**Hand-over after the visit: unloading robot for a moulding plant**

The customer empties injection-moulding machines by hand and can't staff the second shift. He wants a six-axis industrial robot arm on its own pedestal, with its air valves and unloading tool. We expect to build 400 a year.

**What it must do**
- Carry 15 kg on the tool flange, centred 150 mm ahead of the flange and 100 mm off its axis.
- Reach at least 1,400 mm from the first axis to the wrist centre.
- Turn the three main axes at 130°/s or more, and the wrist axes at 250°/s or more.
- Serve machines all round it, with no dead sector.
- Repeat a position within 0.2 mm.
- Hold a 0.5 kg moulding at least 500 mm beyond the flange, sense it and blow the mould clean.

**Where it stands**
- Concrete floor. All fixed parts must stay inside an 800 × 800 mm marked square.
- Complete mass under 350 kg.
- Oil mist and plastic dust, but no hosing down. Puddles form, so apart from the floor cables nothing electrical may sit lower than 200 mm.

**What it connects to**
- Tool flange to ISO 9409-1-50-7-M6.
- The customer's cabinet: 400 V, six servo outputs, 24 V for brakes and valves, position data over RS-422. Its cables arrive along the floor.
- Air at 6 bar from an overhead main.

**Safety and service**
- ISO 10218-1. If the control fails, mechanical stops must catch the three main axes at full speed and full load.
- Fitters must be able to find each axis's zero again on site.
- A damaged wrist must come off as one unit, without opening the main drives.

**Our side**
We are a machine-building shop without a foundry. There will be no permanent metal moulds for this product, and no press dies for its metal parts.

**Design reasoning**

**What 15 kg at full stretch asks**

The shoulder sets the size of everything. I estimate 24 kg for the link arm, 43 kg for the forearm with its motors, 16 kg for the wrist and 6 kg for the valve box. With the arm level, and the load 150 mm ahead of the flange, the shoulder holds 9.81 × (24 × 0.33 + 43 × 0.65 + 6 × 0.65 + 16 × 1.25 + 15 × 1.56) = about 820 Nm. The elbow holds about 250 Nm.

At the wrist, the load lies hypot(290, 100) = 307 mm from the bending axis, which makes 45 Nm. The wrist's own weight adds about 3 Nm. The last axis sees 15 × 9.81 × 0.1 = 15 Nm.

**Where the lengths go**

The shoulder stands 300 mm out from the first axis. The link is 650 mm long and the forearm 600 mm, set off by 155 mm. Stretched, that gives 300 + 650 + 620 = 1,570 mm. The surplus over 1,400 mm is useful, because an arm close to full stretch has little freedom left.

A rod linkage could leave the elbow drive at the shoulder and save about 110 Nm there (17.3 kg × 9.81 × 0.65 m). But a parallelogram locks near its dead centres, and I want 280° at the elbow. So the drive sits in the elbow.

A forked link would need a second bearing at each joint and more width. One hollow link on one side is enough, because the reducers' own main bearings take the tilting load. The forearm's centre line returns to the plane of the first axis.

**Three main drives**

Axes 1 and 2 each have a 3 kW, 10 Nm motor and a 125:1 cycloidal reducer rated at 1,080 Nm. I rate the joint at 1,000 Nm continuous and 2,500 Nm peak. That holds 820 Nm without a counterbalance, which would add bulk at the shoulder. The elbow has 1.5 kW and a 410 Nm reducer.

Eight M12 screws hold the link to its reducer by friction: 8 × 50 kN × 0.15 × 67.5 mm = 4.05 kNm, against the 2.5 kNm peak. Washers spread their heads on the aluminium.

**More than one turn, with a hard stop**

A fixed stop on the first axis would end travel at about 174° each way and leave a dead sector. So the column's dog pushes a block that slides ±50 mm on a tower behind the base. Contact then comes at 180° + asin(26/226) = 186.6°, and the controller stops at 185°.

At 152°/s (2.65 rad/s), an estimated 180 kg·m² holds ½ × 180 × 2.65² = about 630 J. The dog lies between two aluminium tubes, 18 mm across with 1.5 mm wall. One folds at about 78 mm² × 205 MPa = 16 kN, and 48 mm of folding takes some 750 J.

At shoulder and elbow, a 30 mm steel post ploughs into a polyethylene block. The shoulder's takes some 720 J over 55 mm, against an estimated 635 J. Rubber would throw the arm back. The price is that tubes and blocks are renewed after an overrun, and that the shoulder runs on by up to 55/186 rad = 17°.

**Wrist motors behind the elbow**

Three motors weigh 8.2 kg together. In the wrist they would load the elbow with about 50 Nm more and make the end that enters the mould bulky. So they sit on a belt housing behind the elbow, where two of them point back and help to balance the forearm.

Three concentric shafts carry the drive forward. Two are belt-driven, 28 teeth to 26, and the innermost is coupled directly. Mitre gears and belts under the side covers take the drive on to axes 5 and 6. The inner shaft is 12 mm thick over most of its 645 mm. Under 2 Nm it twists about 0.5°, which the last 30:1 reducer cuts to less than 0.02°.

Strain wave reducers finish the three axes. The joints are rated at 85, 75 and 25 Nm, against needs of 48, 48 and 15 Nm. Turning one wrist axis also moves the next, so the controller has to correct for it.

**Castings without metal moulds**

At 400 a year, sand casting suits the hollow housings. Column, link, forearm and wrist are A356-T6, with cored rooms, drafted walls and machined faces. At the 2.5 kNm peak the link's narrowest box section, 138 × 95 mm with 11 mm walls, would see about 15 MPa with square corners, and somewhat more with its rounded ones. Castability and stiffness therefore set the wall. The base and its stop tower are ductile iron, because they take the stop's blow and their weight isn't carried by an axis.

Flat covers, brackets and plates are laser cut, and bent or rolled where needed, without press dies of their own. Shafts, pulleys and gears are turned from bar or tube, then hobbed, broached or milled. Gear teeth and seal tracks are induction hardened.

**Pedestal**

The frame is welded from 100 × 100 and 100 × 80 mm tube on four floor plates with twelve M16 anchors. Three pads carry the base, since four would rock on a welded frame. The base's underside stands at 250 mm.

**Cables that follow the joints**

A bundle for all six motors rolls in a 1,300 mm loop between the base pillar and a round cover. Further loops pass shoulder and elbow. Every moving length of cable is clamped at both ends. A board in the junction box reads the six resolvers and reports over RS-422, so one data cable reaches the cabinet.

**Tool and air**

A 35 mm aluminium stem carries a parallel gripper, a part sensor and an air nozzle. The gripper's centre lies 554 mm beyond the flange. Its two jaws press with 90 N each. With friction of 0.3 that holds 54 N, against 20 N for a 0.5 kg part accelerated at 30 m/s². Two coiled hoses come down from the main, one for the valves and one for blowing.

**Assembly and service**

The column is joined to its reducer and base upside down on a bench, then turned over and set on two locating pins. Link and forearm follow. The wrist is built separately with its three shafts. It plugs into the forearm with splines and is held by twelve M6 screws.

Each axis has a sprung feeler over a V notch. A probe screwed on in place of its cap shows when the point lies deepest.

**Check against the brief**

- 15 kg at the given centre: met on estimated masses. The shoulder is the tightest, at 820 of 1,000 Nm.
- Reach: met, 1,570 mm.
- Speed: met, 152°/s on the main axes and at least 284°/s in the wrist. At 152°/s the main motors turn at 3,170 rpm, a little above their rated point, so full torque isn't available there.
- No dead sector: met, 370° of travel, of which the limit switches may take no more than 10°.
- Repeatability of 0.2 mm: to be tested.
- Moulding at 500 mm: met, 554 mm. Grip, sensing and blowing are to be tested on real parts.
- Marked square: met, about 692 × 720 mm over floor plates and junction box.
- Mass: met on an estimate of 312 kg.
- Electrical parts above 200 mm: met for all that stands still, since the cable well's floor is at 264 mm. The arm can dip lower, so the controller must keep all electrical parts of arm and tool above 200 mm.
- Mist and dust: to be tested. Metal to metal, the valve lid, the belt cover and the link covers would let mist in. So each closes on a foam gasket, and steel rings round its screws stop it at 2 mm, with the foam a third squeezed. The valve box's grommets are up to 5 mm wider than their lines, and sealing resin fills the gaps. The valves exhaust into their box, which breathes through a bronze filter in its rear wall.
- Flange, cabinet and air connections: met, with seven M6 threads on a 50 mm circle, plugs for the six servo outputs, 24 V and RS-422, and two 8 mm hoses for the air.
- ISO 10218-1: to be assessed together with the cabinet, which holds the stop circuit.
- Stops: missed so far. On the first axis and the shoulder they are enough on paper only if the motors' power is cut, and that is still to be tested. The elbow's energy has yet to be worked out against its 40 mm block. A first-axis motor still pushing at 1,000 Nm would add 1,000 × 48/226 = 210 J, more than its tube can spare. So before release each main axis needs limit switches ahead of its stops that cut the motors' power without the control's help; on the first axis the sliding block must trip them, since the column comes to the same spots near both ends of its travel. Their places and cams have to be worked out, with the few degrees of travel that they may cost, and room for one more cable in the first loop and its clamps. The elbow and shoulder notches are in the stop posts, so those axes must be zeroed again after an overrun.
- Finding zero: met, with a gauge on every axis.
- Wrist as one unit: met, since twelve screws and the splines free it once the tool and its lines are off, while the main drives stay closed.

The model doesn't yet have the limit switches.

Two weak spots remain. The first cable loop flexes at about the 75 mm radius its cables want, with no reserve. It must prove its life over the full travel on a rig before release, and if cores break, it needs cables that bend tighter. And folding the elbow far back can bring the air coils against the column, so the controller must bar that corner.

design.py (build123d, millimetres) builds the pieces and their assembly, and ends with product, the parts list, where each made piece names the folder of its shop programs. Its other words: bodies: what moves as one, the first standing still; joins: how the copies of a body hold; joints: a tree, each at 0 in the pose drawn; stops: copies that meet at the end of a range; couples: gears, screws, belts and cables; followers: pushed along until they touch; order: each copy with the way it comes from, and how far; show: about six seconds of the product at work; stands: false if it is held, hung or bolted down; mounted: what a wall, door or bench holds; pushed: stays until it is moved on; yearly: how many are made in a year; spec: the ratings, loads, sizes and flows of such a product; drives: what moves each axis; tools: tool points with their payload; harnesses: wires and cables with their ends, holds and runs, cut to length. Part 1 of 5:

FILE: design.py
"""Six-axis industrial robot of the 15 kg class, on its pedestal, with valve box and unloading tool."""
import functools
import math
from bisect import bisect
from collections import namedtuple
from itertools import accumulate

from build123d import *


# ---------------------------------------------------------------- axes and pose
AXES = range(1, 7)
BASE_Z = 250
SHOULDER_X, SHOULDER_Z = 300, 675
LINK_L = 650
ELBOW_OFFSET, FOREARM_L = 155, 600
FLANGE_X = 140
A1, A2, A3, A5 = 86, -57, 56, -47  # A1 counts from the side opposite the junction box
LIMITS = {"A1": (-185, 185), "A2": (-58, 115), "A3": (-210, 70), "A4": (-350, 350), "A5": (-135, 135), "A6": (-350, 350)}

# Turns that point a piece's z along +x, -x, +y, -y and -z
PX, MX, PY, MY, MZ = Rot(0, 90, 0), Rot(0, -90, 0), Rot(-90, 0, 0), Rot(90, 0, 0), Rot(180, 0, 0)
HERE = Location()

# Frames of the links: x ahead, y to the motors' side
BASE = Pos(0, 0, BASE_Z)
COLUMN = BASE * Rot(0, 0, 90 + A1)
LINK = COLUMN * Pos(SHOULDER_X, 0, SHOULDER_Z) * Rot(0, A2, 0)
ARM = LINK * Pos(0, 0, LINK_L) * Rot(0, A3, 0)
FORK = ARM * Pos(FOREARM_L, 0, ELBOW_OFFSET)
SWING = FORK * Rot(0, A5, 0)
TOOL = SWING * Pos(FLANGE_X, 0, 0) * PX  # z leaves the flange

PITCH = {3: 0.5, 4: 0.7, 5: 0.8, 6: 1, 8: 1.25, 10: 1.5, 12: 1.75, 16: 2, 20: 2.5}
CORE = {3: 2.5, 4: 3.3, 5: 4.2, 6: 5, 8: 6.8, 10: 8.5, 12: 10.2, 16: 14, 20: 17.5}
CLEAR = {3: 3.4, 4: 4.5, 5: 5.5, 6: 6.6, 8: 9, 10: 11, 12: 13.5, 16: 17.5, 20: 22}
HEAD = {3: 5.5, 4: 7, 5: 8.5, 6: 10, 8: 13, 10: 16, 12: 18, 16: 24}
WASHERS = {4: (4.3, 9, 0.8), 10: (10.5, 20, 2), 12: (13, 24, 2.5), 20: (21, 37, 3)}  # ISO 7089
SLIP, WIDE_SLIP, PRESS = 0.04, 0.12, 0.01  # off a pilot, off one over 100 across; onto a bearing's journal
SEAT = 0.02  # onto the seat of an outer ring that slides in, H7
CORD, CORD_GROOVE = 2, (1.5, 2.7)  # small O-rings: depth and width of the groove
STOCK, DRAFT = 3, 1.5
EDGE_BREAK = 0.3  # on the cut edges of pieces that are too large to be tumbled
PLUG_M, PLUG_PITCH, PLUG_L, PLUG_HEAD, PLUG_RING, PLUG_FACE_D = 10, 1, 8, (14, 3), (10.2, 13.9, 1), 16  # oil plugs DIN 906 and DIN 908, ring DIN 7603
Key = namedtuple("Key", "width length depth to")  # DIN 6885: the depth of its seat, and how far from the axis the hub's keyway ends
STANDS, HANGS = (Align.CENTER, Align.CENTER, Align.MIN), (Align.CENTER, Align.CENTER, Align.MAX)


def up(z):
    return Pos(0, 0, z)


def spin(angle):
    return Rot(0, 0, angle)


def ring(at, circle, count, start=0):
    """Evenly spaced places on a pitch circle."""
    return [at * spin(start + 360 * k / count) * Pos(circle / 2, 0, 0) for k in range(count)]


def corners(at, dx, dy):
    return [at * Pos(i * dx / 2, j * dy / 2, 0) for i, j in ((1, 1), (-1, 1), (-1, -1), (1, -1))]


def pair(at, dx, dy=0):
    return [at * Pos(i * dx / 2, i * dy / 2, 0) for i in (1, -1)]


def lifted(places, z):
    return [p * up(z) for p in places]


# ---------------------------------------------------------------- bought drives
Reducer = namedtuple("Reducer", "flange flange_t spigot spigot_h output depth case_circle case_m out_circle out_m stand")
Motor = namedtuple("Motor", "side length spigot circle m flange_t shaft shaft_l key power_z signal_z")
BIG_GEAR = Reducer(244, 25, 200, 22, 170, 60, 226, 10, 135, 12, 110)
ELBOW_GEAR = Reducer(190, 20, 155, 18, 130, 50, 175, 8, 100, 10, 85)
BIG_MOTOR = Motor(145, 230, 130, 165, 10, 14, 24, 50, 8, 140, 195)
ELBOW_MOTOR = Motor(120, 195, 110, 130, 8, 12, 19, 40, 6, 120, 165)
WRIST_MOTOR = Motor(72, 185, 60, 75, 5, 8, 14, 27.5, 5, 100, 160)
HAND_MOTOR = Motor(72, 162, 60, 75, 5, 8, 14, 24.5, 5, 100, 138)
SOCKETS = {23: (26, 22, 30), 17: (20, 17, 24)}  # body, height of the axis, reach of the mouth
CASE_SCREWS, OUTPUT_SCREWS = 12, 8
INPUT_D, SEAL_D, SEAL_W, SEAL_DEPTH = 40, 55, 8, 18
PILOT_DEPTH, HUB_T = 5, 20  # an output's recess, and the wall that its screws clamp
RIB_PITCH, RIB_GAP, RIB_DEPTH = 5, 2.5, 1.5  # cooling ribs of the small motors


def case_ring(at, gear):
    return ring(at * MZ, gear.case_circle, CASE_SCREWS, 15)


def output_ring(at, gear):
    return ring(at * MZ * up(gear.depth), gear.out_circle, OUTPUT_SCREWS, 22.5)


def motor_ring(at, motor):
    return ring(at, motor.circle, 4, 45)


def resolver_nets(axis):
    return ["EXCP", "EXCN", f"SIN{axis}P", f"SIN{axis}N", f"COS{axis}P", f"COS{axis}N", f"NTC{axis}", "GND", "SCREEN"]


# ---------------------------------------------------------------- pedestal
LEG_DX, LEG_DY, TUBE, TUBE_WALL, TUBE_R = 400, 370, 100, 5, 8
PLATE_T, CAP_T, PEDESTAL_H = 15, 8, 220
FLOOR_PLATE, FLOOR_SHIFT, FOOT_PLATE, FOOT_SHIFT = 200, 46, 150, 16
LEG_L = PEDESTAL_H - CAP_T - 2 * PLATE_T
CROSS_BEAM_H, OUTRIGGER_L, FRONT_FOOT_Y = 80, 90, 272
CROSS_BEAM_Z = PEDESTAL_H - CAP_T - CROSS_BEAM_H / 2
PAD_D, PAD_H, DOWEL_X = 80, BASE_Z - PEDESTAL_H, 28
PAD_PROFILE = [(0, 0), (PAD_D / 2, 0, -1), (PAD_D / 2, PAD_H, -1), (0, PAD_H)]
LEGS = [p * spin(90 * k) for k, p in enumerate(corners(HERE, LEG_DX, LEG_DY))]
ANCHORS = [Pos(x, y, PLATE_T) for x, y in ((78, 78), (78, -72), (-72, 78))]
FEET = [*LEGS[2:], Pos(0, FRONT_FOOT_Y, 0)]
DOWELS, DOWEL_H, DOWEL_TAPER, DOWEL_SLOT_SIZE, DOWEL_SLOT_DEPTH = [p * Pos(DOWEL_X, 0, 0) for p in FEET[:2]], 12, 6, (14, 10, 5), 14
DOWEL_SLOT = Location(Plane(DOWELS[1].position, DOWELS[1].position - DOWELS[0].position, (0, 0, -1)))

# ---------------------------------------------------------------- base
A1_SEAT = up(320)
BASE_TOP = A1_SEAT * up(PILOT_DEPTH - BIG_GEAR.depth)
FOOT_R, FOOT_T, LOBE_R, LOBE_T, LOBE_H, BOLT_FACE_D = 212, 14, 46, 24, 32, 44
PILLAR_BORE, PILLAR_FACE_D = 104, 160
DRUM_R, DRUM_T, DRUM_Z, DRUM_H, DRUM_ARC = 198, 2.5, 36, 307, 166
RIM_H, DRUM_SCREW_Z, DRUM_SCREW_STEP = 58, 47, 70
DRUM_HALVES = [spin(90 + side * (DRUM_ARC / 2 + 0.2)) for side in (-1, 1)]
DRUM_HOLES = [spin(k * DRUM_SCREW_STEP) * Pos(DRUM_R, 0, DRUM_SCREW_Z) * PX for k in (-1, 0, 1)]
DRUM_SCREWS = [half * p for half in DRUM_HALVES for p in DRUM_HOLES]
STRAP_Z, STRAP_W, STRAP_T, STRAP_ARC, STRAPS = 269, 20, 4, 60, [spin(-90), spin(90)]  # inside the drum
DRUM_TOP_HOLES = [up(STRAP_Z - DRUM_SCREW_Z) * p for p in DRUM_HOLES[::2]]
STRAP_SCREWS = [half * p for half in DRUM_HALVES for p in DRUM_TOP_HOLES]
STRAP_HOLES = [STRAPS[p.position.Y > 0].inverse() * p for p in STRAP_SCREWS]
BASE_EARTH = spin(-62) * Pos(160, 0, 25) * spin(-90)
DRAIN, DRAIN_L, DRAIN_BORE, DRAIN_THREAD = A1_SEAT * MZ * up(BIG_GEAR.depth - 7), 260, 6, 12  # from the A1 gear down the pillar
WELL_DRAINS, WELL_DRAIN_D = ring(up(FOOT_T), 300, 3, 30), 16  # through the floor of the cable well
# The A1 cable loop, in a PE spiral wrap, rolls along a liner of two acetal shells. These bridge the drum's gaps, butt against each other and hang on the straps, which lie flush in them
LOOP_R, BASE_CLAMP_ANGLE, TURN_CLAMP_ANGLE = 165, -140, -168
LINER_Z, LINER_H, LINER_ARC, LINER_WINDOW = 105, 235, 179.5, (STRAP_ARC + 0.2, STRAP_W + 0.4)
BASE_CLAMP = spin(BASE_CLAMP_ANGLE) * Pos(LOOP_R, 0, 25) * spin(-90)
STOP_R = 226
TOWER = Pos(0, -STOP_R, 25)
TOWER_W, TOWER_D, TOWER_H, TOWER_WALL = 144, 48, 288, 9
TOWER_FACE = (TOWER_W + 30, TOWER_D + 20, 12)
TOWER_SCREWS, TOWER_DOWELS, TOWER_SINK_D, TOWER_SINK = pair(HERE, 100), pair(HERE, 44), 26, 10
TOWER_SLOT, TOWER_FOOT_HOLE = TOWER_DOWELS[1] * MZ, 26  # the second dowel stands in a slot that points at the first
TOWER_BACK = Pos(0, -TOWER_D / 2, 146.5) * MY
SLIDER_L, SLIDER_W, SLIDER_NECK, SLIDER_H, SLIDER_R, SLIDER_TRAVEL, CHANNEL_DEPTH = 24, 26, 18, 35, 5.5, 50, 10
KEEPER_T, KEEPER_ROWS = 8, 37
KEEPER_HOLES = pair(HERE, 0, KEEPER_ROWS) + corners(HERE, 108, KEEPER_ROWS) + corners(HERE, 64, KEEPER_ROWS)
A1_NOTCH, KEEPER_SCREWS = KEEPER_HOLES[0], KEEPER_HOLES[1:]  # on the tower
NOTCH_PIN_D, NOTCH_PIN_H = 6, 12  # as much of it is pressed in as stands out
NOTCH_PIN_PROFILE = [(0, -NOTCH_PIN_H), (NOTCH_PIN_D / 2 + PRESS, -NOTCH_PIN_H, -0.6), (NOTCH_PIN_D / 2 + PRESS, NOTCH_PIN_H, -0.3), (0, NOTCH_PIN_H)]
# The dog lies between two crush tubes. An overrun folds one by up to 48 at about 16 kN, which takes 750 J; it is then renewed.
# The stretched arm with its payload and the motor's rotor bring 635 J at full speed
DOG_L, DOG_H, DOG_NOSE_L, DOG_NOSE_H, CRUSH_D, CRUSH_WALL, CRUSH_L, CRUSH_SUNK = 50, 25, 24, 26, 18, 1.5, 72, 3
DOG_POCKET, DOG_ENDS = (DOG_L + 2 * (CRUSH_L - CRUSH_SUNK) + 0.6, SLIDER_W, SLIDER_R), [up(-DOG_H / 2) * turn * up(DOG_L / 2) for turn in (PX, MX)]

# ---------------------------------------------------------------- junction box: z leaves its back, y is up
BOX = TOWER * TOWER_BACK
BOX_W, BOX_H, BOX_D, BOX_WALL, BOX_R, BOX_DRAFT = 164, 308, 131, 7, 10, 1.1
DRIP_SIZE, DRIP_T, DRIP_HOLES = (130, 42, 3), 2, pair(Pos(0, 9, 0), 100)
DRIP = Pos(0, BOX_H / 2, BOX_D + 2) * Rot(-BOX_DRAFT, 0, 0) * up(DRIP_SIZE[1] / 2 - BOX_D - 2) * PY
BOX_ENTRY, BOX_ENTRY_D = Pos(10, -92, 0), 64
POTTING_D, POTTING_L = 48, 18  # the gland is a cup, in which the cables are spread and sealed with resin
BOX_SCREWS = corners(HERE, 100, 200)
EARTH, EARTH_BAR, EARTH_HOLES, EARTH_WAYS, EARTH_PITCH = Pos(0, 125, 18), (128, 10, 12), pair(HERE, 116), 16, 6.5
EARTH_WASHER, LID_WASHER, LUG_T = (6.4, 11, 0.7), (4.3, 8, 0.5), 1
LID_T, GASKET_T, LID_GAP, LID_SPACER_D = 3, 3, 2, 8  # spacers stop the lids with the foam a third squeezed
COVER_SPACER, BELT_SPACER = (5.3, 10, LID_GAP), (4.3, 7, LID_GAP)  # the same under the link covers and the valve lid, and under the belt cover
LIDS = pair(up(BOX_D), 0, BOX_H / 2)
LID_HOLES = corners(HERE, BOX_W - 20, BOX_H / 2 - 20)
LID_SCREWS = [lid * p for lid in LIDS for p in LID_HOLES]
BOARD, BOARD_W, BOARD_H, BOARD_T = Pos(0, 2, 15), 126, 104, 1.6
BOARD_HOLES = corners(HERE, BOARD_W - 10, BOARD_H - 10)
DATA_NETS = ["+24V", "GND", "TXP", "TXN", "RXP", "RXN"]
BOX_SIDE = 79
POWER_INLET = Pos(-BOX_SIDE, 82, 96) * MX * spin(90)
SIGNAL_INLET = Pos(BOX_SIDE, 82, 40) * PX * spin(90)
DATA_INLET = Pos(BOX_SIDE, -50, 92) * PX * spin(-90)
INLET_L, INLET_W, INLET_H, INLET_CUT = 93, 43, 29, (66, 35)  # heavy-duty connector, size 10 B
INLET_HOLES = corners(HERE, 83, 32)
HOOD_L, HOOD_H, HOOD_GLAND_Z, HOOD_GLAND_L = 76, 72, 50, 26
HOOD_GLAND = Pos(-HOOD_L / 2 - HOOD_GLAND_L, 0, INLET_H + HOOD_GLAND_Z) * MX
DATA_FLANGE, DATA_CUT, DATA_PLUG_Z, DATA_PLUG_L = 36, 22, 32, 70  # M23 flange socket
DATA_HOLES = corners(HERE, 28, 28)

# ---------------------------------------------------------------- column
A2_AXIS = Pos(SHOULDER_X, 0, SHOULDER_Z) * PY
A2_SEAT = A2_AXIS * up(-20)
A1_MOTOR, A2_MOTOR = A1_SEAT * up(BIG_GEAR.stand), A2_SEAT * up(BIG_GEAR.stand)
DISH_R, DISH_Z, COLLAR_R, COLLAR_WALL, SHOULDER_R, SKIRT_Y = 268, 345, 121, 11, 168, -70
DISH_PROFILE = [(0, DISH_Z), (DISH_R, DISH_Z), (DISH_R, 373, 6), (252, 375, 4), (246, 381, 8), (152, 400, 20), (140, 414, 14), (COLLAR_R + 3, 418, 10), (COLLAR_R - 3, 436), (0, 436)]
RIM_PAD_PROFILE, RIM_PAD = [(215, 364), (DISH_R, 364), (DISH_R, 381, 4), (215, 386)], [(-82, 190), (82, 190), (78, 280), (-78, 280)]
DOG_HUMP = [(190, -110), (280, -110), (280, 110), (190, 110)]  # over the pocket of the dog
DISH_RIB, DISH_RIB_SIZE = Pos(49, 157, 409) * Rot(-12, -13, 0) * spin(-33), (180, 70, 6)  # from the neck's window down to the rim
UNDER_DISH = [(131, 317), (131, 358, 6), (112, 366, 6), (110, 382, 20), (88, 409, 6), (128, 405, 10), (148, 388, 20), (255, 361, 6), (256, DISH_Z), (256, 317)]
A1_CHAMBER = [(0, 310), (97, 310), (97, 372, 20), (66, 408, 8), (18, 408), (18, 440), (0, 440)]
SHOULDER_PROFILE = [(0, SKIRT_Y), (SHOULDER_R - 2, SKIRT_Y, 4), (SHOULDER_R, 0), (SHOULDER_R - 2, 60, 5), (112, 60), (112, 96), (0, 96)]
SHOULDER_RECESS = [(0, 93), (102, 93, 3), (105, 52, 6), (120, 50, 4), (122, 38, 5), (154, 38, 6), (156, 62), (164, 240), (0, 240)]
A2_CHAMBER = [(0, -80), (156, -80), (153, 24, 8), (131, 24, 8), (128, -23, 2), (97, -23), (95, 25, 20), (66, 68, 8), (0, 68)]
# z, x from and to, y from and to, fullness
NECK_ROWS = [(362, -70, 254, -80, 228, 2), (400, -20, 262, -70, 196, 2.2), (450, 55, 290, -65, 138, 2.8), (510, 115, 345, -62, 90, 3.5), (570, 160, 402, -58, 55, 4), (605, 176, 420, -55, 48, 4)]
NECK_WALL = 12
NECK_WINDOW = [(126, 414, 14), (196, 414, 14), (216, 466, 14), (126, 492, 16)]  # x, z
COLLAR_TOP = [(-140, 520), (-30, 520, 300), (260, 606), (260, 700), (-140, 700)]  # x, z
COLLAR_HOLE, COLLAR_HOLE_D = spin(118) * Pos(COLLAR_R, 0, 476) * PX, 44
MOTOR_FACE_D, CASE_FACE_D, A1_FACE_FRONT = 206, 266, 84  # the A1 motor's face ends short of the stop lug above it
SLOT, SLOT_W, SLOT_PAD_W, SLOT_PAD_L = Pos(-55, -168, 402), 84, 130, 92
SLOT_PAD, SLOT_CUT, SLOT_SIZE, SLOT_DEPTH = SLOT * Pos(0, -25, 0), SLOT * Pos(0, -46, 16) * spin(90), (160, SLOT_W, 24), 76
COVER_T, COVER_EDGE, COVER_WALL_Y = 4, -72, -38
SLOT_SCREWS = pair(Pos(0, -57, 0), 108)
SHELF, SHELF_L, SHELF_W = Pos(-18, COVER_WALL_Y + 2 * COVER_T, 86) * Rot(0, -30, 0), 104, 58
COLUMN_INLET = SHELF * Pos(0, 30, 0)
WALL_CLAMP = Pos(-22, COVER_WALL_Y, 56) * MY * spin(90)
TURN_CLAMP = spin(TURN_CLAMP_ANGLE) * Pos(LOOP_R, 0, 332) * spin(90) * MZ
DISH_CLAMP, BRANCH_CLAMP = Pos(90, -215, 402) * spin(-28), Pos(95, -150, 402) * spin(35)
DOG, DOG_PAD = Pos(STOP_R, 0, 352) * spin(90) * MZ, (216, 58, 12)
DISH_HOLES = [spin(a) * Pos(230, 0, 390) for a in (-140, -40)]  # tooling holes
A1_GAUGE, A1_GUIDE = (Pos(KEEPER_ROWS / 2 - STOP_R, 0, z) for z in (398, DISH_Z + 2))
SHOULDER_HOLES = ring(A2_AXIS * up(38), 280, 9, -75)
SHOULDER_RIBS, SHOULDER_RIB_SIZE, SHOULDER_RIB_H = [A2_AXIS * spin(a) * Pos(116, 0, 34) for a in (-90, 180)], (36, 48, 6), 24  # at the foot of the motor's boss
TYPE_PAD, TYPE_PAD_SIZE, TYPE_PAD_W = A2_AXIS * Pos(9 - SHOULDER_R, 0, 0), (24, 80, 3), 54  # flat for the rating plate
A2_POST_R, A2_GAUGE_ANGLE = 186, 15  # from upright, forward
POST_D, POST_L, POST_SUNK, POST_Y, GAUGE_LUG_Y = 30, 21, 36, -75, -48
Block = namedtuple("Block", "size screw")  # the screw's offset from the middle, toward the motor
ELBOW_BLOCK, SHOULDER_BLOCK = Block((32, 20, 40), 0), Block((32, 40, 80), 10)
BUFFER_Y, BUFFER_SEAT, SEAT_STOCK, BUFFER_GRIP, BUFFER_SLEEVE_D, OVERRUN = -73, 55, 5, 8, 8, 2
BUFFER_THREAD, BUFFER_DRILL = 11, 20  # the tapping drill of a block's screw runs right through its lug
A2_LEAD = math.degrees(math.asin((SHOULDER_BLOCK.size[2] + POST_D / 2 - BUFFER_SEAT) / A2_POST_R))  # the long block lies along the chord of the stroke
Stop = namedtuple("Stop", "at side block")  # on the post's circle, with x outward; the side of y on which the block's seat lies
A2_STOPS = [Stop(A2_AXIS * spin(limit + side * (OVERRUN + A2_LEAD) - 90) * Pos(A2_POST_R, 0, 0), side, SHOULDER_BLOCK) for limit, side in zip(LIMITS["A2"], (-1, 1))]
A2_GAUGE = A2_AXIS * spin(A2_GAUGE_ANGLE - 90) * Pos(A2_POST_R, 0, 30)
COLUMN_PLUGS = [A2_AXIS * spin(a) * Pos(104, 0, 68) * Rot(0, 81, 0) for a in (-90, 20)]  # filler and level of A2
A1_FILLER_R, A2_DRAIN_R = 84, 90  # the filler runs down between the motor and the room under the dish
DECK_PLUGS = [A1_MOTOR * Pos(-A1_FILLER_R, 0, 0), A2_MOTOR * Pos(0, A2_DRAIN_R, 0)]
SPOT_D, LUG_R = 34, 15


def buffer_seat(stop):
    """Where a block's screw enters its seat; y points toward the motor."""
    return stop.at * Pos(0, stop.side * BUFFER_SEAT, BUFFER_Y + stop.block.size[1] / 2 + stop.block.screw) * spin(90 - 90 * stop.side) * MY


# ---------------------------------------------------------------- link arm
LINK_A2, LINK_A3 = Pos(0, -20, 0) * PY, Pos(0, -30, LINK_L) * PY  # the reducers' seats
LINK_HUBS = [(0, 150, LINK_A2, BIG_GEAR), (LINK_L, 120, LINK_A3, ELBOW_GEAR)]
LINK_PARTING, LINK_WALL, LINK_BACK, LINK_MOUTH_D, HUB_HOLE, WASHER_FACE_D = -135, 11, 204, 164, 25, 25
# z, x from and to, y from and to, fullness inside and outside
LINK_ROWS = [(40, -92, 92, -192, -104, (9, 4)), (160, -82, 82, -204, -109, (9, 4)), (325, -74, 74, -210, -110, (9, 4)), (490, -69, 69, -204, -109, (9, 4)), (620, -72, 72, -192, -104, (9, 4))]
LINK_COVERS, LINK_COVER_D, LINK_COVER_T = [Pos(0, -LINK_BACK, z) * MY for z in (0, LINK_L)], 196, 2
LINK_COVER_HOLES = ring(HERE, 180, 6)
A3_POST_R = 148
POSTS = [Pos(0, POST_Y, z) * PY * spin(turn) for z, turn in ((A2_POST_R, 90), (LINK_L - A3_POST_R, -90))]  # x toward the hub
POST_LUG, POST_LUG_H, POST_FACES, POST_FACE_D = (27, 28, 30), 44, [p * Pos(15, 0, 0) for p in POSTS], 92
POST_PROFILE = [(0, -POST_SUNK), (POST_D / 2 + 3 * PRESS, -POST_SUNK, -1.5), (POST_D / 2 + 3 * PRESS, POST_L, -0.5), (0, POST_L)]
LINK_CLAMPS = [Pos(0, -214, z) * MY * spin(90) for z in (220, 460)]
LINK_EARTH = Pos(0, -214, 330) * MY * spin(-90)
LINK_BOSSES, BOSS_STOCK = [*LINK_CLAMPS, LINK_EARTH], 6  # the casting lies on its bosses for the first cut
HOLDER_BOSS = Pos(42, -214, 312) * MY * spin(102)
LINK_HOLDER = HOLDER_BOSS * Pos(5, 0, 1.5) * Rot(0, 45, 0)  # the clamp for the end of the conduit that crosses A2 leans, to meet it as it comes

# ---------------------------------------------------------------- arm
A3_SEAT = Pos(0, -30, 0) * PY
A3_MOTOR = A3_SEAT * up(ELBOW_GEAR.stand)
ELBOW_R, A3_MOTOR_FACE_D, A3_CASE_FACE_D = 130, 180, 198
A3_STOPS = [Stop(PY * spin(90 - limit + side * OVERRUN) * Pos(A3_POST_R, 0, 0), side, ELBOW_BLOCK) for limit, side in zip(LIMITS["A3"], (1, -1))]
ELBOW_PROFILE = [(0, SKIRT_Y), (ELBOW_R - 2, SKIRT_Y, 3), (ELBOW_R, 0), (ELBOW_R - 0.5, 8, 5), (108, 11, 4), (106, 30, 5), (90, 33, 4), (87, 58, 2), (0, 58)]
A3_CHAMBER = [(0, -80), (120, -80), (118, -12, 6), (101, -12, 6), (98, -33), (74, -33), (73, 0, 15), (50, 33, 8), (0, 33)]
# x, z from and to, y from and to, fullness
ARM_ROWS = [(-52, 70, 204, -45, 45, 5), (30, 55, 215, -48, 48, 4.5), (100, 52, 218, -49, 49, 3.5), (150, 74, 219, -51, 51, 2.8), (200, 90, 219, -62, 62, 2.1), (235, 91, 219, -64, 64, 2), (262, 91, 219, -64, 64, 2)]
ARM_WALL = 9
LINE = up(ELBOW_OFFSET)  # the A4 line
ARM_FACE, ARM_FLANGE_D, ARM_FLANGE_T, ARM_PILOT_D, ARM_NECK_D = LINE * Pos(275, 0, 0) * PX, 160, 17, 126, 130
WRIST_SCREWS = ring(HERE, 143, 12, 15)
WRIST_DOWEL = Pos(0, 71.5, 0)
BELT_BOX_X, BELT_BOX_W, BELT_BOX_H, BELT_BOX_Y, BELT_BOX_WALL, MOTOR_Y = -85, 80, 104, (-50, 138), 10, 95
A4_MOTOR = LINE * Pos(BELT_BOX_X + BELT_BOX_W / 2, MOTOR_Y, 0) * PX * spin(-90)
A5_MOTOR = LINE * Pos(BELT_BOX_X - BELT_BOX_W / 2, MOTOR_Y, 0) * MX * spin(90)
A6_MOTOR = LINE * Pos(-165, 0, 0) * MX * spin(90)
# A belt motor slides 3 inward to take its belt and 1 outward to tension it; its flange covers the slots all the way
MOTOR_FACE_Y, TENSION_HOLE_D, TENSION_TRAVEL, TENSION_SLOT = 51, 61, 4, Pos(0, -1, 0)
NUT_PLATE, NUT_PLATE_T, NUT_PLATE_BORE = 66, 5, 52
BELT_RIM, BELT_COVER_T, SIGHT_D, EAR_R = LINE * Pos(BELT_BOX_X, BELT_BOX_Y[1], 0) * PY, 4, 32, 9
BELT_COVER_HOLES = pair(HERE, BELT_BOX_W - BELT_BOX_WALL)
HUB_SUNK, HUB_STACK, HUB_GAP, HUB_SHOULDER = 4, 20, 6, 1.5
HUB_L = HUB_SUNK + HUB_STACK
SNAP_T, SNAP_W, SNAP_GROOVE = 1.5, 2.3, (0.6, 1.6)  # depth and width of the groove
Hub = namedtuple("Hub", "at floor bearing")  # z leaves the wall into the belt room; z leaves the shoulder toward the tail
HUBS = [Hub(at, at * floor, number) for side, turn, floor, number in ((1, MX, up(-HUB_L), "6807"), (-1, PX, up(-HUB_SUNK) * MZ, "6808"))
        for at in [LINE * Pos(BELT_BOX_X + side * (BELT_BOX_W / 2 - BELT_BOX_WALL), 0, 0) * turn]]
HUB_MOUTHS, HUB_LEAD = [HUBS[0].at, A6_MOTOR * up(-5)], 0.3  # the lead-in of the far seat is a bored step
ARM_TOP, ARM_PADS_X, ARM_PAD_L, ARM_PAD_W = 243, (-105, 105), 30, 76
LOAD_SCREWS = [p for x in ARM_PADS_X for p in pair(Pos(x, 0, ARM_TOP), 0, 48)]
A3_GAUGE = PY * spin(90) * Pos(A3_POST_R, 0, 6)
ARM_PLUGS = [PY * spin(a) * Pos(107, 0, 20) * PX for a in (50, 160)]
TOOLING_HOLES = [Pos(x, 0, z) * PY for x, z in ((144, 26), (-140, 189))]
ARM_CLAMP = Pos(205, 0, 84) * spin(120) * MZ  # stands askew to the arm, so that the A3 loop runs into it along its own curve

# ---------------------------------------------------------------- wrist, about its centre
BODY_X, BODY_L, BODY_R, BODY_SEAT = -325, 116, 77.5, 63
A4_FACE = Pos(-205, 0, 0) * MX  # output face of the A4 reducer
A4_FLANGE_D, A4_FLANGE_T, A4_CASE_D, A4_L = 142, 16, 112, 57
A4_OUT_SCREWS, A4_CASE_SCREWS, BODY_WEB = ring(HERE, 130, 12, 15), ring(HERE, 96, 8, 22.5), 12
BODY_PROFILE = [(58, -4, -0.5), ((ARM_PILOT_D - WIDE_SLIP) / 2, -4, -0.8), ((ARM_PILOT_D - WIDE_SLIP) / 2, 0), (BODY_R, 0, -1), (BODY_R, BODY_L, -1), (71.5, BODY_L, -0.5),
                (71.5, BODY_SEAT + 3, -3), (A4_CASE_D / 2, BODY_SEAT + 3, -0.5), (A4_CASE_D / 2, BODY_SEAT), (36, BODY_SEAT), (36, BODY_SEAT - BODY_WEB), (58, BODY_SEAT - BODY_WEB, -3)]
A4_GAUGE = Pos(BODY_R, 0, BODY_L - 9) * PX
CHEEK_R, CHEEK_BACK, CHEEK_IN, CHEEK_OUT, BOSS_IN = 70, -200, 56, 68, 44
CROSS5_X, CROSS6_X = -165, -120  # the cross shafts
WEDGE = [(-192, -66), (-146, -66, 20), (-80, 0, 10), (-146, 66, 20), (-192, 66)]  # x, z
GEAR_ROOM = [(-191, -52, 8), (-141, -52, 14), (-89, 0, 22), (-141, 52, 14), (-191, 52, 8)]
GEAR_ROOM_Y, BUFFER_BOSS_H, SCREW_BOSS_H = 47, 14, 20  # bosses in the room keep the tapped holes blind
NOSE_SEAT, NOSE_SHIM = Pos(-98, 0, 0) * MX, (13, 15.7, 0.7)  # front bearing of the A6 shaft; the shim under its outer ring keeps the gear out of tight mesh
NOSE_DRILL, UNREAMED = 15.8, 0.55  # the shim lies in the drilled end of the seat
# The gear rooms of fork and swing housing, 0.63 and 0.22 l, hold 0.5 and 0.14 l of ISO VG 150 gear oil, so that each pair dips 6 or more in every pose.
# Warmed by 50 K, the air over it rises by 0.35 bar, and the seals bear 0.5. The upper plug fills, the lower one drains
FORK_PLUGS, SWING_PLUGS = ([Pos(x, 0, 0) * turn * up(z) for turn in (HERE, MZ)] for x, z in ((-160, 64), (0, 44)))
CHEEKS = [Pos(0, CHEEK_OUT, 0) * PY, Pos(0, -CHEEK_OUT, 0) * MY]
CROSS5, CROSS6 = Pos(CROSS5_X, 0, 0) * MY, Pos(CROSS6_X, 0, 0) * PY
COVER_HEIGHT, COVER_WALL, COVER_GRIP = 27, 4.5, 14
COVER_HOLES = [Pos(x, side * y, 0) for x, y in ((44, 44), (-40, 62), (-120, 62), (-187, 57.5)) for side in (1, -1)]
WRIST_GASKET_T, COVER_GAP = 1, WASHERS[4][2]  # washers in the gasket stop the cover with the rubber a fifth squeezed
TENSIONER, TENSIONER_H, ROLLER, ROLLER_D = Pos(-75, 34.3, 0), 19, Pos(0, 5, 0), 32
CARTRIDGE_D, CARTRIDGE_FLANGE, CARTRIDGE_T, PINION_SEAT = 44, 64, 5, 24
CARTRIDGE_HOLES = ring(up(CHEEK_OUT), 56, 3)
PINION_SHIM, END_FLOAT = (20, 27.9, 0.5), 0.05  # the shims under the outer rings are picked to set the mesh and the end float
PINION_STEP = 7 + PINION_SHIM[2]
PINION_SEAL, TUBE_SEAL, ROD_SEAL = (18, 26, 6), (25, 35, 7), (11, 17, 4)  # oil seals with garter springs, on hardened and ground tracks
PINION_SEAL_END = PINION_SEAT + PINION_STEP + 1 + PINION_SEAL[2]
PINION_BORE = [(14 + SEAT / 2, CHEEK_OUT, -0.4), (14 + SEAT / 2, CHEEK_OUT - PINION_STEP - END_FLOAT), (12, CHEEK_OUT - PINION_STEP - END_FLOAT), (12, PINION_SEAL_END),
               (PINION_SEAL[1] / 2, PINION_SEAL_END), (PINION_SEAL[1] / 2, PINION_SEAT + PINION_STEP, -0.3), (14 + SEAT / 2, PINION_SEAT + PINION_STEP), (14 + SEAT / 2, PINION_SEAT, -0.4)]
CARTRIDGE_PROFILE = [(18, PINION_SEAT, -1), (18, 42), ((CARTRIDGE_D - SLIP) / 2, 46), ((CARTRIDGE_D - SLIP) / 2, CHEEK_OUT - CARTRIDGE_T), (CARTRIDGE_FLANGE / 2 - 0.3, CHEEK_OUT - CARTRIDGE_T, -0.4),
                     (CARTRIDGE_FLANGE / 2 - 0.3, CHEEK_OUT, -0.4), *PINION_BORE]
SWING_Y, SWING_R, SWING_BORE, SWING_FLOOR, NOSE_R, NOSE_X = 41, 48, 58, -28, 52, 102
TRUNNION_PROFILE = [(18, PINION_SEAT, -1), (18, 33), ((SWING_BORE - SLIP) / 2, 33, -0.5), ((SWING_BORE - SLIP) / 2, SWING_Y), (39.5, SWING_Y, -0.5), (39.5, 54), (40 + PRESS / 2, 55.5),
                    (40 + PRESS / 2, 66.4), (42, 66.4), (42, CHEEK_OUT, -0.4), *PINION_BORE]
TRUNNION_HOLES, TRUNNION_GRIP = ring(up(SWING_Y), 68, 6, 30), 22
SLEEVE_D, SLEEVE_FLANGE, SLEEVE_L = 44, 50, 16.5
SLEEVE_PROFILE = [(TUBE_SEAL[1] / 2, -SLEEVE_L, -0.4), ((SLEEVE_D - SLIP) / 2, -SLEEVE_L, -0.5), ((SLEEVE_D - SLIP) / 2, -3), (SLEEVE_FLANGE / 2 - 0.2, -3), (SLEEVE_FLANGE / 2 - 0.2, 0, -0.4),
                  (15 + SEAT / 2, 0, -0.4), (15 + SEAT / 2, -7), (13.8, -7), (13.8, TUBE_SEAL[2] - SLEEVE_L), (TUBE_SEAL[1] / 2, TUBE_SEAL[2] - SLEEVE_L)]
A5_FACE, A5_OUT_D, A5_CASE_D, A5_FLANGE_D, A5_FLANGE_T = Pos(0, -36, 0) * MY, 70, 86, 108, 8
A5_OUT_SCREWS, A5_CASE_SCREWS = ring(MZ, 44, 6, 30), ring(up(24), 97, 8, 0)
A6_SEAT, A6_CASE_D, A6_FLANGE_T, SEAL_RING_T, SEAL_RING_GRIP = Pos(NOSE_X, 0, 0) * PX, 76, 8, 23, 19
FLANGE_SEAL_D, FLANGE_SEAL_Z = 80, 3  # the seal's bore also centres the ring on the reducer
A6_CASE_SCREWS = ring(HERE, 92, 8, 22.5)
SEAL_RING_PROFILE = [(FLANGE_SEAL_D / 2, 0, -0.6), (NOSE_R, 0, -0.5), (NOSE_R, SEAL_RING_T, -1), (32.5, SEAL_RING_T, -0.5), (32.5, FLANGE_SEAL_Z + SEAL_W), (FLANGE_SEAL_D / 2, FLANGE_SEAL_Z + SEAL_W)]
# O-rings: the bore that they seal, and the middle of the groove
CARTRIDGE_CORD, SLEEVE_CORD, TRUNNION_CORD, A5_CORD, A6_CORD = (CARTRIDGE_D, 57), (SLEEVE_D, -7.5), (SWING_BORE, 37), (A5_OUT_D, 2.5), (A6_CASE_D, -5)
A6_GAUGE = spin(-90) * Pos(NOSE_R, 0, 16.5) * PX
A5_GAUGE_R = 84
A5_GAUGE, A5_NOTCH, A5_NOTCH_FLAT = CHEEKS[1] * Pos(A5_GAUGE_R, 0, 0), Pos(A5_GAUGE_R, 2 - NOSE_R, 0) * MY, (10, 32)
A5_BUFFERS = [Pos(-108, 0, side * 28) * Rot(0, 90 - side * 45, 0) for side in (1, -1)]
# ISO 9409-1-50-7-M6; the centring diameter stands 7 out of the seal ring
FLANGE_D, FLANGE_T, FLANGE_BORE, FLANGE_GRIP = 63, 28, 31.5, 12
FLANGE_HOLES, FLANGE_SCREWS = ring(HERE, 50, 8), ring(HERE, 50, 8, 22.5)
FLANGE_PROFILE = [(0, -FLANGE_T - 3), (15 - SLIP / 2, -FLANGE_T - 3, -0.5), (15 - SLIP / 2, -FLANGE_T), (FLANGE_D / 2, -FLANGE_T, -0.5), (FLANGE_D / 2, 0, -1), (FLANGE_BORE / 2, 0, -0.5), (FLANGE_BORE / 2, -7), (0, -7)]
A6_NOTCH = spin(-90) * Pos(FLANGE_D / 2, 0, NOSE_X + A6_FLANGE_T + A6_GAUGE.position.Z - FLANGE_X) * PX

# ---------------------------------------------------------------- zeroing gauges
# A probe is screwed on in place of the cap. It pushes the feeler down on its spring, and the axis is moved until the point lies deepest in the notch.
NOTCH_ANGLE, NOTCH_DEPTH, NOTCH_L, NOTCH_TIP = 120, 1, 2, 0.04
NOTCH_R = NOTCH_DEPTH * math.tan(math.radians(NOTCH_ANGLE / 2))
NOTCH_PROFILE = [(0, 0), (NOTCH_R, 0), (0, -NOTCH_DEPTH)]
GAUGE_H, GAUGE_FLOOR, GAUGE_SHIM, BUSH, GAUGE_CAP_H = 16, 1, (8.2, 14, 4), (3, 6, 4), 7
GAUGE_PROFILE = [(1.55, -10), (4, -10, -0.8), (4, -2), (3.1, -2), (3.1, 0), (7, 0), (7, 6, -0.5), (4.7, 6), (4.7, 9), (6, 9), (6, GAUGE_H, -1), (1.55, GAUGE_H)]
FEELER_D, FEELER_HEAD, FEELER_POINT, FEELER_GAP = 3, (5.5, 1.5), 1, 1
FEELER_TOP = GAUGE_H - BUSH[2]
A2_GUIDE, A3_GUIDE = (gauge * up(GAUGE_LUG_Y - gauge.position.Y) for gauge in (A2_GAUGE, A3_GAUGE))  # the long feelers run in a second bush near the notch
NOTCH_BELOW = [A1_GAUGE.position.Z - TOWER.position.Z - TOWER_H - NOTCH_PIN_H, *(gauge.position.Y - POST_Y - POST_L for gauge in (A2_GAUGE, A3_GAUGE)),
               BODY_R + GAUGE_SHIM[2] - A4_FLANGE_D / 2, CHEEK_OUT + A5_NOTCH.position.Y, NOSE_R - FLANGE_D / 2]
FEELER_L = [round(FEELER_TOP + depth - FEELER_GAP, 1) for depth in NOTCH_BELOW]

# ---------------------------------------------------------------- wrist drive
MITRE_M, MITRE_Z, ADDENDUM, DEDENDUM, BACKLASH, ROOT_SLOT = 2, 18, 1.7, 2.2, 0.1, 1.6
CONE = MITRE_M * MITRE_Z / 2 * math.sqrt(2)
GEAR_FRONT, GEAR_END, TUBE_END = 12.5, 33, 22.5  # from the apex
# The gears are keyed and pressed on; each slides over a thinner lead of its shaft until the key has entered
GEAR_KEY, GEAR_KEY_SEAT, ROD_LEAD = Key(3, 14, 1.8, 6.4), Pos(5, 0, 21.5) * PX, 44
# Only the gear on the A6 reducer slides on, so that no press loads the reducer's bearings: a screw in the shaft's end draws it against the shoulder
GEAR_FACE, GEAR_WASHER, INPUT_TIP, INPUT_THREAD = up(GEAR_FRONT) * MZ, (4.3, 12, 1.6), up(GEAR_FRONT + 1 - NOSE_X) * MZ, 10
TUBE_KEY, TUBE_KEY_SEAT, TUBE_LEAD = Key(2, 8, 0.8, 9.8), Pos(8.5, 0, 27.5) * PX, 3
TUBE_RELIEF = (10, TUBE_END, TUBE_END + 1.5)  # the keyway ends in a groove, short of the rod seal's seat
BELT_PITCH, BELT_W, BELT_T = 5, 9, 1.6
GROOVE_R, GROOVE_DEPTH, GROOVE_FLARE, TOOTH_R = 1.6, 2.2, 6, 0.5  # HTD 5M, ISO 13050
PULLEY_Z, SHAFT_PULLEY_Z = 28, 26
PULLEY_L, PULLEY_BORE, PULLEY_FLANGE, DISC_T, TEETH_W = 16, 14, 48, 2, 12
MOTOR_SHOULDER, PULLEY_KEY = 12, Key(5, 12, 3, 9.3)
PULLEY_COLLAR = 18  # bears on the inner ring or shoulder behind it; the keyway runs right through it
KEY_SEAT = Pos(PULLEY_BORE / 2, 0, CHEEK_OUT + PULLEY_L / 2) * PX
HUB_END, COUPLING_ROOM = MOTOR_SHOULDER + PULLEY_L - BELT_BOX_WALL, (28, HUB_L + 2)
# The three shafts belong to the wrist and plug into the arm with involute splines. Both halves of each are made here, with a pressure angle of 25 degrees
Teeth = namedtuple("Teeth", "teeth major")
SPLINE_M, SPLINE_ANGLE, SPLINE_PLAY, SPLINE_L, ROD_SPLINE_L, RUN_OUT = 0.5, 25, 0.04, 18, 13, 8
A4_SPLINE, A5_SPLINE, A6_SPLINE = (Teeth(teeth, SPLINE_M * (teeth + 2)) for teeth in (50, 36, 22))
A4_SHAFT_X, A4_SHAFT_L, A4_SHAFT_BORE = -56.5, 386, 21  # it floats 0.5 each way between its pulley and the reducer
A5_SHAFT_X, A5_SHAFT_BORE, A5_JOURNAL_L = -113, 14, GEAR_END + 7 - TUBE_END
A6_SHAFT_X, A6_JOURNAL_L, ROD_TRACK, CENTRE_HOLE = -138, 90, (ROD_SEAL[0], 8), 2
A5_SHAFT_L, A6_SHAFT_L = FOREARM_L + CROSS5_X - TUBE_END - A5_SHAFT_X, FOREARM_L + NOSE_SEAT.position.X + 5 - A6_SHAFT_X
A4_SHAFT_PROFILE = [(A4_SHAFT_BORE / 2, 0), (A4_SPLINE.major / 2, 0, -1), (A4_SPLINE.major / 2, A4_SHAFT_L, -1), (A4_SHAFT_BORE / 2, A4_SHAFT_L)]
A5_SHAFT_PROFILE = [(A5_SHAFT_BORE / 2, 0), (A5_SPLINE.major / 2, 0, -1), (A5_SPLINE.major / 2, A5_SHAFT_L - A5_JOURNAL_L), (8.5 + PRESS / 2, A5_SHAFT_L - A5_JOURNAL_L),
                    (8.5 + PRESS / 2, A5_SHAFT_L - TUBE_LEAD - 0.5), (8.4, A5_SHAFT_L - TUBE_LEAD), (8.4, A5_SHAFT_L, -0.3), (A5_SHAFT_BORE / 2, A5_SHAFT_L)]
A6_SHAFT_PROFILE = [(0, 0), (A6_SPLINE.major / 2, 0, -1), (A6_SPLINE.major / 2, A6_SHAFT_L - A6_JOURNAL_L - ROD_TRACK[1]), (ROD_TRACK[0] / 2, A6_SHAFT_L - A6_JOURNAL_L - ROD_TRACK[1]),
                    (ROD_TRACK[0] / 2, A6_SHAFT_L - A6_JOURNAL_L, -0.1), (5 + PRESS / 2, A6_SHAFT_L - A6_JOURNAL_L), (5 + PRESS / 2, A6_SHAFT_L - ROD_LEAD - 1), (4.9, A6_SHAFT_L - ROD_LEAD),
                    (4.9, A6_SHAFT_L - 5), (4 + PRESS / 2, A6_SHAFT_L - 5), (4 + PRESS / 2, A6_SHAFT_L, -0.4), (0, A6_SHAFT_L)]
A5_KEY_SEAT, A6_KEY_SEAT = (up(FOREARM_L + apex - x) * Rot(0, 180, 0) * seat for apex, x, seat in ((CROSS5_X, A5_SHAFT_X, TUBE_KEY_SEAT), (CROSS6_X, A6_SHAFT_X, GEAR_KEY_SEAT)))
# A splined hub is centred on the A4 reducer's hollow input shaft and screwed to its end
DRIVE_HUB_Z, DRIVE_HUB_D, DRIVE_HUB_T, DRIVE_HUB_L, DRIVE_HUB_SCREWS, A4_INPUT_D = A4_L + 8, 52, 5, 20, ring(HERE, 37, 6), 45
PINION_SPACER, ROD_SPACER = (15.05, 18, CHEEK_OUT - PINION_SEAT - 14), (10.5, 12.8, 25)
# The coupling is keyed on the A6 motor's shaft, and a set screw holds it against the shaft's shoulder, 2 off the motor's spigot
COUPLING_L, COUPLING_D, COUPLING_SHOULDER, COUPLING_SOCKET, COUPLING_SCREW_L = 42, 25, 5, 21.5, 5
COUPLING_RELIEF, COUPLING_SCREW = (9.8, COUPLING_SOCKET - 2, COUPLING_SOCKET), Pos(0, COUPLING_D / 2, 10) * PY
# bore, between the rings, outside, width
BEARINGS = {"688": (8, 10.6, 16, 5), "6800": (10, 12.9, 19, 5), "6902": (15, 19.2, 28, 7), "6903": (17, 21.2, 30, 7), "6807": (35, 39.2, 47, 7), "6808": (40, 44.2, 52, 7), "61816": (80, 87, 100, 10)}

# ---------------------------------------------------------------- valve box
BRACKET_T, BRACKET_R, BRACKET_X, BRACKET_W = 8, 12, (-130, 134), 150
BRACKET_FLAG = [(142, BRACKET_T + BRACKET_R), (192, BRACKET_T + BRACKET_R), (192, 58, 10), (268, 98), (268, 134, 4), (170, 134, 4), (142, 60)]  # x, height

BRACKET_TONGUE = (142, 192, 60)  # x from and to, width
VALVE_BOX = Pos(32, 0, ARM_TOP + BRACKET_T)
VALVE_L, VALVE_W, VALVE_H, VALVE_LID_H, VALVE_WALL, VALVE_LIP = 198, 180, 77, 54, 5, 4
VALVE_BOX_SCREWS, VALVE_LID_SCREWS = pair(Pos(-72, 0, 0), 0, 100), corners(HERE, VALVE_L - 28, VALVE_W - 28)
PORTS_X, PORT_Z, GROMMET_D = (33, 2, -29, -60), 56, 14
VALVES, VALVES_SIZE = Pos(-2, -9, VALVE_WALL), (128, 90, 64)
VALVE_SCREWS = pair(HERE, 0, 104)
MANIFOLD, MANIFOLD_L, MANIFOLD_W = Pos(236, 0, ARM_TOP + 124) * PY, 140, 25
MANIFOLD_SCREWS, FITTING_L = pair(Pos(-24, 0, 0), 60), 18
MANIFOLD_IN = [Pos(x, -MANIFOLD_W / 2, MANIFOLD_W / 2) * MY for x in (28, 56)]
MANIFOLD_OUT = [Pos(p.position.X, 0, MANIFOLD_W) for p in MANIFOLD_IN]
HOSE_D, HOSE_GRIP, COLLET_D, BLOW_VALVE_L = 8, 12, 7.92, 40
VALVE_INLET = VALVE_BOX * Pos(VALVES.position.X + VALVES_SIZE[0] / 2, 22, 30) * PX

# ---------------------------------------------------------------- tool: z leaves the flange
ADAPTER_D, ADAPTER_L, ADAPTER_GRIP = 100, 70, 15
STEM_D, STEM_WALL, STEM_Z, STEM_L, STEM_BORE = 35, 5, 7, 573, 35.1
ADAPTER_PROFILE = [(0, -5), ((FLANGE_BORE - SLIP) / 2, -5, -0.5), ((FLANGE_BORE - SLIP) / 2, 0), (ADAPTER_D / 2, 0, -2), (ADAPTER_D / 2, ADAPTER_L, -1), (32, ADAPTER_L, -0.5), (32, ADAPTER_GRIP),
                   (STEM_BORE / 2, ADAPTER_GRIP, -0.5), (STEM_BORE / 2, STEM_Z), (0, STEM_Z)]
BLOCK_L, BLOCK_W, BLOCK_T, BLOCK_R, BLOCKS_Z = 110, 54, 32, 8, (ADAPTER_L, 102, 205, 318)
BLOCK_HOLES, BLOCK_STUD = pair(HERE, 82), Pos(-26, BLOCK_W / 2, BLOCK_T / 2) * PY
SLIT_W, PINCH = 2, Pos(27, -BLOCK_W / 2, BLOCK_T / 2) * MY  # each block is a slit clamp
STEM_PIN_D, ADAPTER_PIN_Z, HEAD_PIN_Z = 6, 40, 14  # spring pins clock the stem in the adapter and the head on the stem
STAY_L = BLOCKS_Z[3] - BLOCKS_Z[2] - BLOCK_T
STAY_PROFILE = [(0, 0), (12, 0, -1), (12, STAY_L, -1), (0, STAY_L)]
HEAD_Z, HEAD_L, HEAD_T = 552, 40, 12
HEAD_PLATE = [(-66, -30, 5), (24, -30, 5), (34, -50, 5), (66, -50, 5), (66, 30, 5), (-66, 30, 5)]
HEAD_PROFILE = [(STEM_BORE / 2, 0, -0.5), (28, 0, -1), (28, HEAD_L, -0.5), (0, HEAD_L), (0, STEM_Z + STEM_L - HEAD_Z), (STEM_BORE / 2, STEM_Z + STEM_L - HEAD_Z)]
HEAD_SCREWS, HEAD_SIDE = ring(HERE, 46, 4, 45), Pos(0, -28, HEAD_PIN_Z) * MY
GRIPPER, GRIPPER_SIZE, JAW_Z, JAW_STROKE = Pos(48, 0, HEAD_Z + HEAD_L - 38), (30, 32, 76), 16, 8
GRIPPER_SCREWS, NOZZLE_SCREWS = pair(Pos(48, 0, 0), 0, 18), pair(Pos(-48, 0, 0), 0, 18)
NOZZLE, NOZZLE_SIZE = Pos(-48, 0, HEAD_Z + HEAD_L), (26, 32, 48)
SENSOR_FOOT, SENSOR_SIZE, SENSOR_HOLES = Pos(50, -32, 0) * spin(36), (22, 12, 48), pair(HERE, 12)  # its beam runs along its x, into the gap between the fingers
SENSOR, SENSOR_SCREWS = up(HEAD_Z + HEAD_L) * SENSOR_FOOT, [SENSOR_FOOT * p for p in SENSOR_HOLES]
JAWS = [turn * Pos(23, 0, JAW_Z) for turn in (HERE, MZ)]
FINGER, FINGER_W = [(0, -8), (34, -8), (34, -3), (8, 1, 3), (8, 10), (0, 10)], 22
FINGER_HOLES = pair(Pos(8, 0, 6.5) * PX, 0, 12)

# Rubber-lined cable clamps: bore, and height of the bore over the foot
STUD_L, TRUNK_D = 12, 32
# The heads of the trunk clamps are tilted, so that each leg of the A1 loop leaves its clamp the way it sags
Clamp = namedtuple("Clamp", "bore height tilt", defaults=[0])
TRUNK_CLAMP, UPPER_CLAMP, SMALL_CLAMP, HOSE_CLAMP, TOOL_CLAMP, THIN_CLAMP = Clamp(TRUNK_D, 40, 10), Clamp(25, 34), Clamp(20, 34), Clamp(27, 66), Clamp(27, 48), Clamp(15, 34)


# ================================================================ features
def outline(points):
    """A closed sketch. A third number rounds that corner, or chamfers it if negative."""
    if sum(a[0] * b[1] - b[0] * a[1] for a, b in zip(points, [*points[1:], points[0]])) < 0:
        points = points[::-1]
    with BuildSketch() as sketch:
        Polygon(*[p[:2] for p in points], align=None)
        for u, v, size in (p for p in points if len(p) > 2):
            corner = sketch.vertices().sort_by_distance((u, v, 0))[0]
            (fillet if size > 0 else chamfer)(corner, abs(size))
    return sketch.sketch


def oblong(length, width, radius=0):
    with BuildSketch() as sketch:
        if radius == width / 2:
            SlotOverall(length, width)
        elif radius:
            RectangleRounded(length, width, radius)
        else:
            Rectangle(length, width)
    return sketch.sketch


def hexagon(flats):
    with BuildSketch() as sketch:
        RegularPolygon(flats / 2, 6, major_radius=False)
    return sketch.sketch


def teardrop(r1, r2, distance):
    """Two circles on the x axis and the tangents between them."""
    lean = math.acos((r1 - r2) / distance)
    a, b = (r1 * math.cos(lean), r1 * math.sin(lean)), (distance + r2 * math.cos(lean), r2 * math.sin(lean))
    with BuildSketch() as sketch:
        with BuildLine():
            ThreePointArc(a, (-r1, 0), (a[0], -a[1]))
            Line((a[0], -a[1]), (b[0], -b[1]))
            ThreePointArc((b[0], -b[1]), (distance + r2, 0), b)
            Line(b, a)
        make_face()
    return sketch.sketch


def turned(profile, at=HERE, mode=Mode.ADD):
    """Revolves a profile of (radius, z)."""
    revolve(at * MY * outline(profile), Axis.Z.located(at), mode=mode)


def raised(sketch, at, height, draft=0, mode=Mode.ADD):
    extrude(at * sketch, height, taper=draft, mode=mode)


def sunk(sketch, at, depth):
    extrude(at * sketch, -depth, mode=Mode.SUBTRACT)


def studs(places, d, height):
    with Locations(*places):
        Cylinder(d / 2, height, align=STANDS)


def bosses(places, d, depth, stock=STOCK, lean=4):
    """Cast bosses under faces that are machined later."""
    with Locations(*lifted(places, stock)):
        Cone(d / 2 + (depth + stock) * math.tan(math.radians(lean)), d / 2, depth + stock, align=HANGS)


def faced(places, d, height=STOCK + 2):
    with Locations(*places):
        Cylinder(d / 2, height, align=STANDS, mode=Mode.SUBTRACT)


def drilled(places, d, depth):
    with Locations(*places):
        Cylinder(d / 2, depth, align=HANGS, mode=Mode.SUBTRACT)


def pointed(places, d, depth):
    for place in places:
        turned([(0, 0), (d / 2, 0), (d / 2, -depth), (0, -depth - 0.3 * d)], place, Mode.SUBTRACT)


def tapped(places, m, depth):
    """Blind threads, drilled three pitches deeper."""
    drilled(places, m, depth)
    drilled(places, CORE[m], depth + 3 * PITCH[m])


def bored(at, d, depth, lead=0.8):
    """A seat with its lead-in."""
    turned([(0, 0), (d / 2 + lead, 0), (d / 2, -lead), (d / 2, -depth), (0, -depth)], at, Mode.SUBTRACT)


def grooved(r, z0, z1):
    """A groove round the z axis, down to the radius r."""
    turned([(r, z0), (r + 3, z0), (r + 3, z1), (r, z1)], mode=Mode.SUBTRACT)


def cord_groove(bore, z):
    depth, width = CORD_GROOVE
    return bore / 2 - depth, z - width / 2, z + width / 2


def cross_hole(d, z):
    with Locations(up(z) * PX):
        Cylinder(d / 2, 120, mode=Mode.SUBTRACT)


def round_notch(at):
    turned(NOTCH_PROFILE, at, Mode.SUBTRACT)


def vee_notch(at):
    """A V groove along x, with the round ends and the narrow floor that its cutter leaves."""
    with BuildPart(mode=Mode.PRIVATE) as notch:
        with BuildSketch():
            SlotCenterToCenter(NOTCH_L, 2 * NOTCH_R)
        extrude(amount=NOTCH_TIP - NOTCH_DEPTH, taper=NOTCH_ANGLE / 2)
    add(at * notch.part, mode=Mode.SUBTRACT)


def key_outline(key):
    return oblong(key.length, key.width, key.width / 2)


def keyseat(key, at):
    raised(key_outline(key), at * up(-key.depth), key.width, mode=Mode.SUBTRACT)


def keyway(key, z0, z1):
    raised(oblong(key.to, key.width), Pos(key.to / 2, 0, z0), z1 - z0, mode=Mode.SUBTRACT)


def relieved(r, z0, z1):
    """A groove in a bore, out to the radius r."""
    faced([up(z0)], 2 * r, z1 - z0)


def plug_holes(places, thread, depth):
    drilled(places, PLUG_M, thread)
    drilled(places, PLUG_M - PLUG_PITCH, depth)


def spline_root(spline):
    return SPLINE_M * (spline.teeth - 2.5) / 2


def spline_bore(spline):
    return SPLINE_M * (spline.teeth - 2)


def run_out(spline, z):
    """The groove in which the hob ends."""
    return round(spline_root(spline) - 0.06, 1), z, z + RUN_OUT


def spline_flanks(spline, hub):
    """Three points on each flank, in turn round the shaft's teeth or the hub's gaps."""
    pitch, pressure = SPLINE_M * spline.teeth / 2, math.radians(SPLINE_ANGLE)
    low, high = (spline_bore(spline) / 2 - 0.1, spline.major / 2 + 0.1) if hub else (spline_root(spline), spline.major / 2 + 0.05)
    involute = lambda a: math.tan(a) - a
    half = lambda r: (math.pi * SPLINE_M / 2 - SPLINE_PLAY * (not hub)) / (2 * pitch) + involute(pressure) - involute(math.acos(min(pitch * math.cos(pressure) / r, 1)))
    return [[(r * math.cos(a), r * math.sin(a)) for r in (high, (low + high) / 2, low)[::side] for a in [math.tau * k / spline.teeth + side * half(r)]] for k in range(spline.teeth) for side in (-1, 1)]


def spline_section(spline, hub=False):
    flanks = spline_flanks(spline, hub)
    with BuildSketch() as sketch:
        with BuildLine():
            for flank, following in zip(flanks, [*flanks[1:], flanks[0]]):
                ThreePointArc(*flank)
                Line(flank[-1], following[0])
        make_face()
    return sketch.sketch


def hobbed(spline, z, length):
    with BuildSketch() as gaps:
        Circle(spline.major / 2 + 2)
        add(spline_section(spline), mode=Mode.SUBTRACT)
    raised(gaps.sketch, up(z), length, mode=Mode.SUBTRACT)


def broached(spline, z, length):
    raised(spline_section(spline, True), up(z), length, mode=Mode.SUBTRACT)


def section(x, y0, y1, z0, z1, above, below, mid):
    """A superelliptic outline across X, drafted both ways from its widest line at mid."""
    y, half, edges = (y0 + y1) / 2, (y1 - y0) / 2, []
    for high, power in ((z1 - mid, above), (z0 - mid, below)):
        lean = math.tan(math.radians(2 * DRAFT)) * abs(high)
        turns = [k * math.pi / 400 for k in range(401)]
        rise = [abs(math.sin(t)) ** (2 / power) if 0 < k < 400 else 0 for k, t in enumerate(turns)]
        fine = [Vector(x, y + (half - lean * r) * math.copysign(abs(math.cos(t)) ** (2 / power), math.cos(t)), mid + high * r) for t, r in zip(turns, rise)]
        run = [0, *accumulate((b - a).length for a, b in zip(fine, fine[1:]))]
        spots = [(bisect(run, s := run[-1] * k / 12) - 1, s) for k in range(1, 12)]
        points = [fine[0], *(fine[i] + (fine[i + 1] - fine[i]) * ((s - run[i]) / (run[i + 1] - run[i])) for i, s in spots), fine[-1]]
        ways = [Vector(0, -lean, sense * high).normalized() * (run[-1] / 12) for sense in (1, -1)]
        edges.append(Edge.make_spline(points, ways, parameters=list(range(13)), scale=False))
    return Wire(edges)
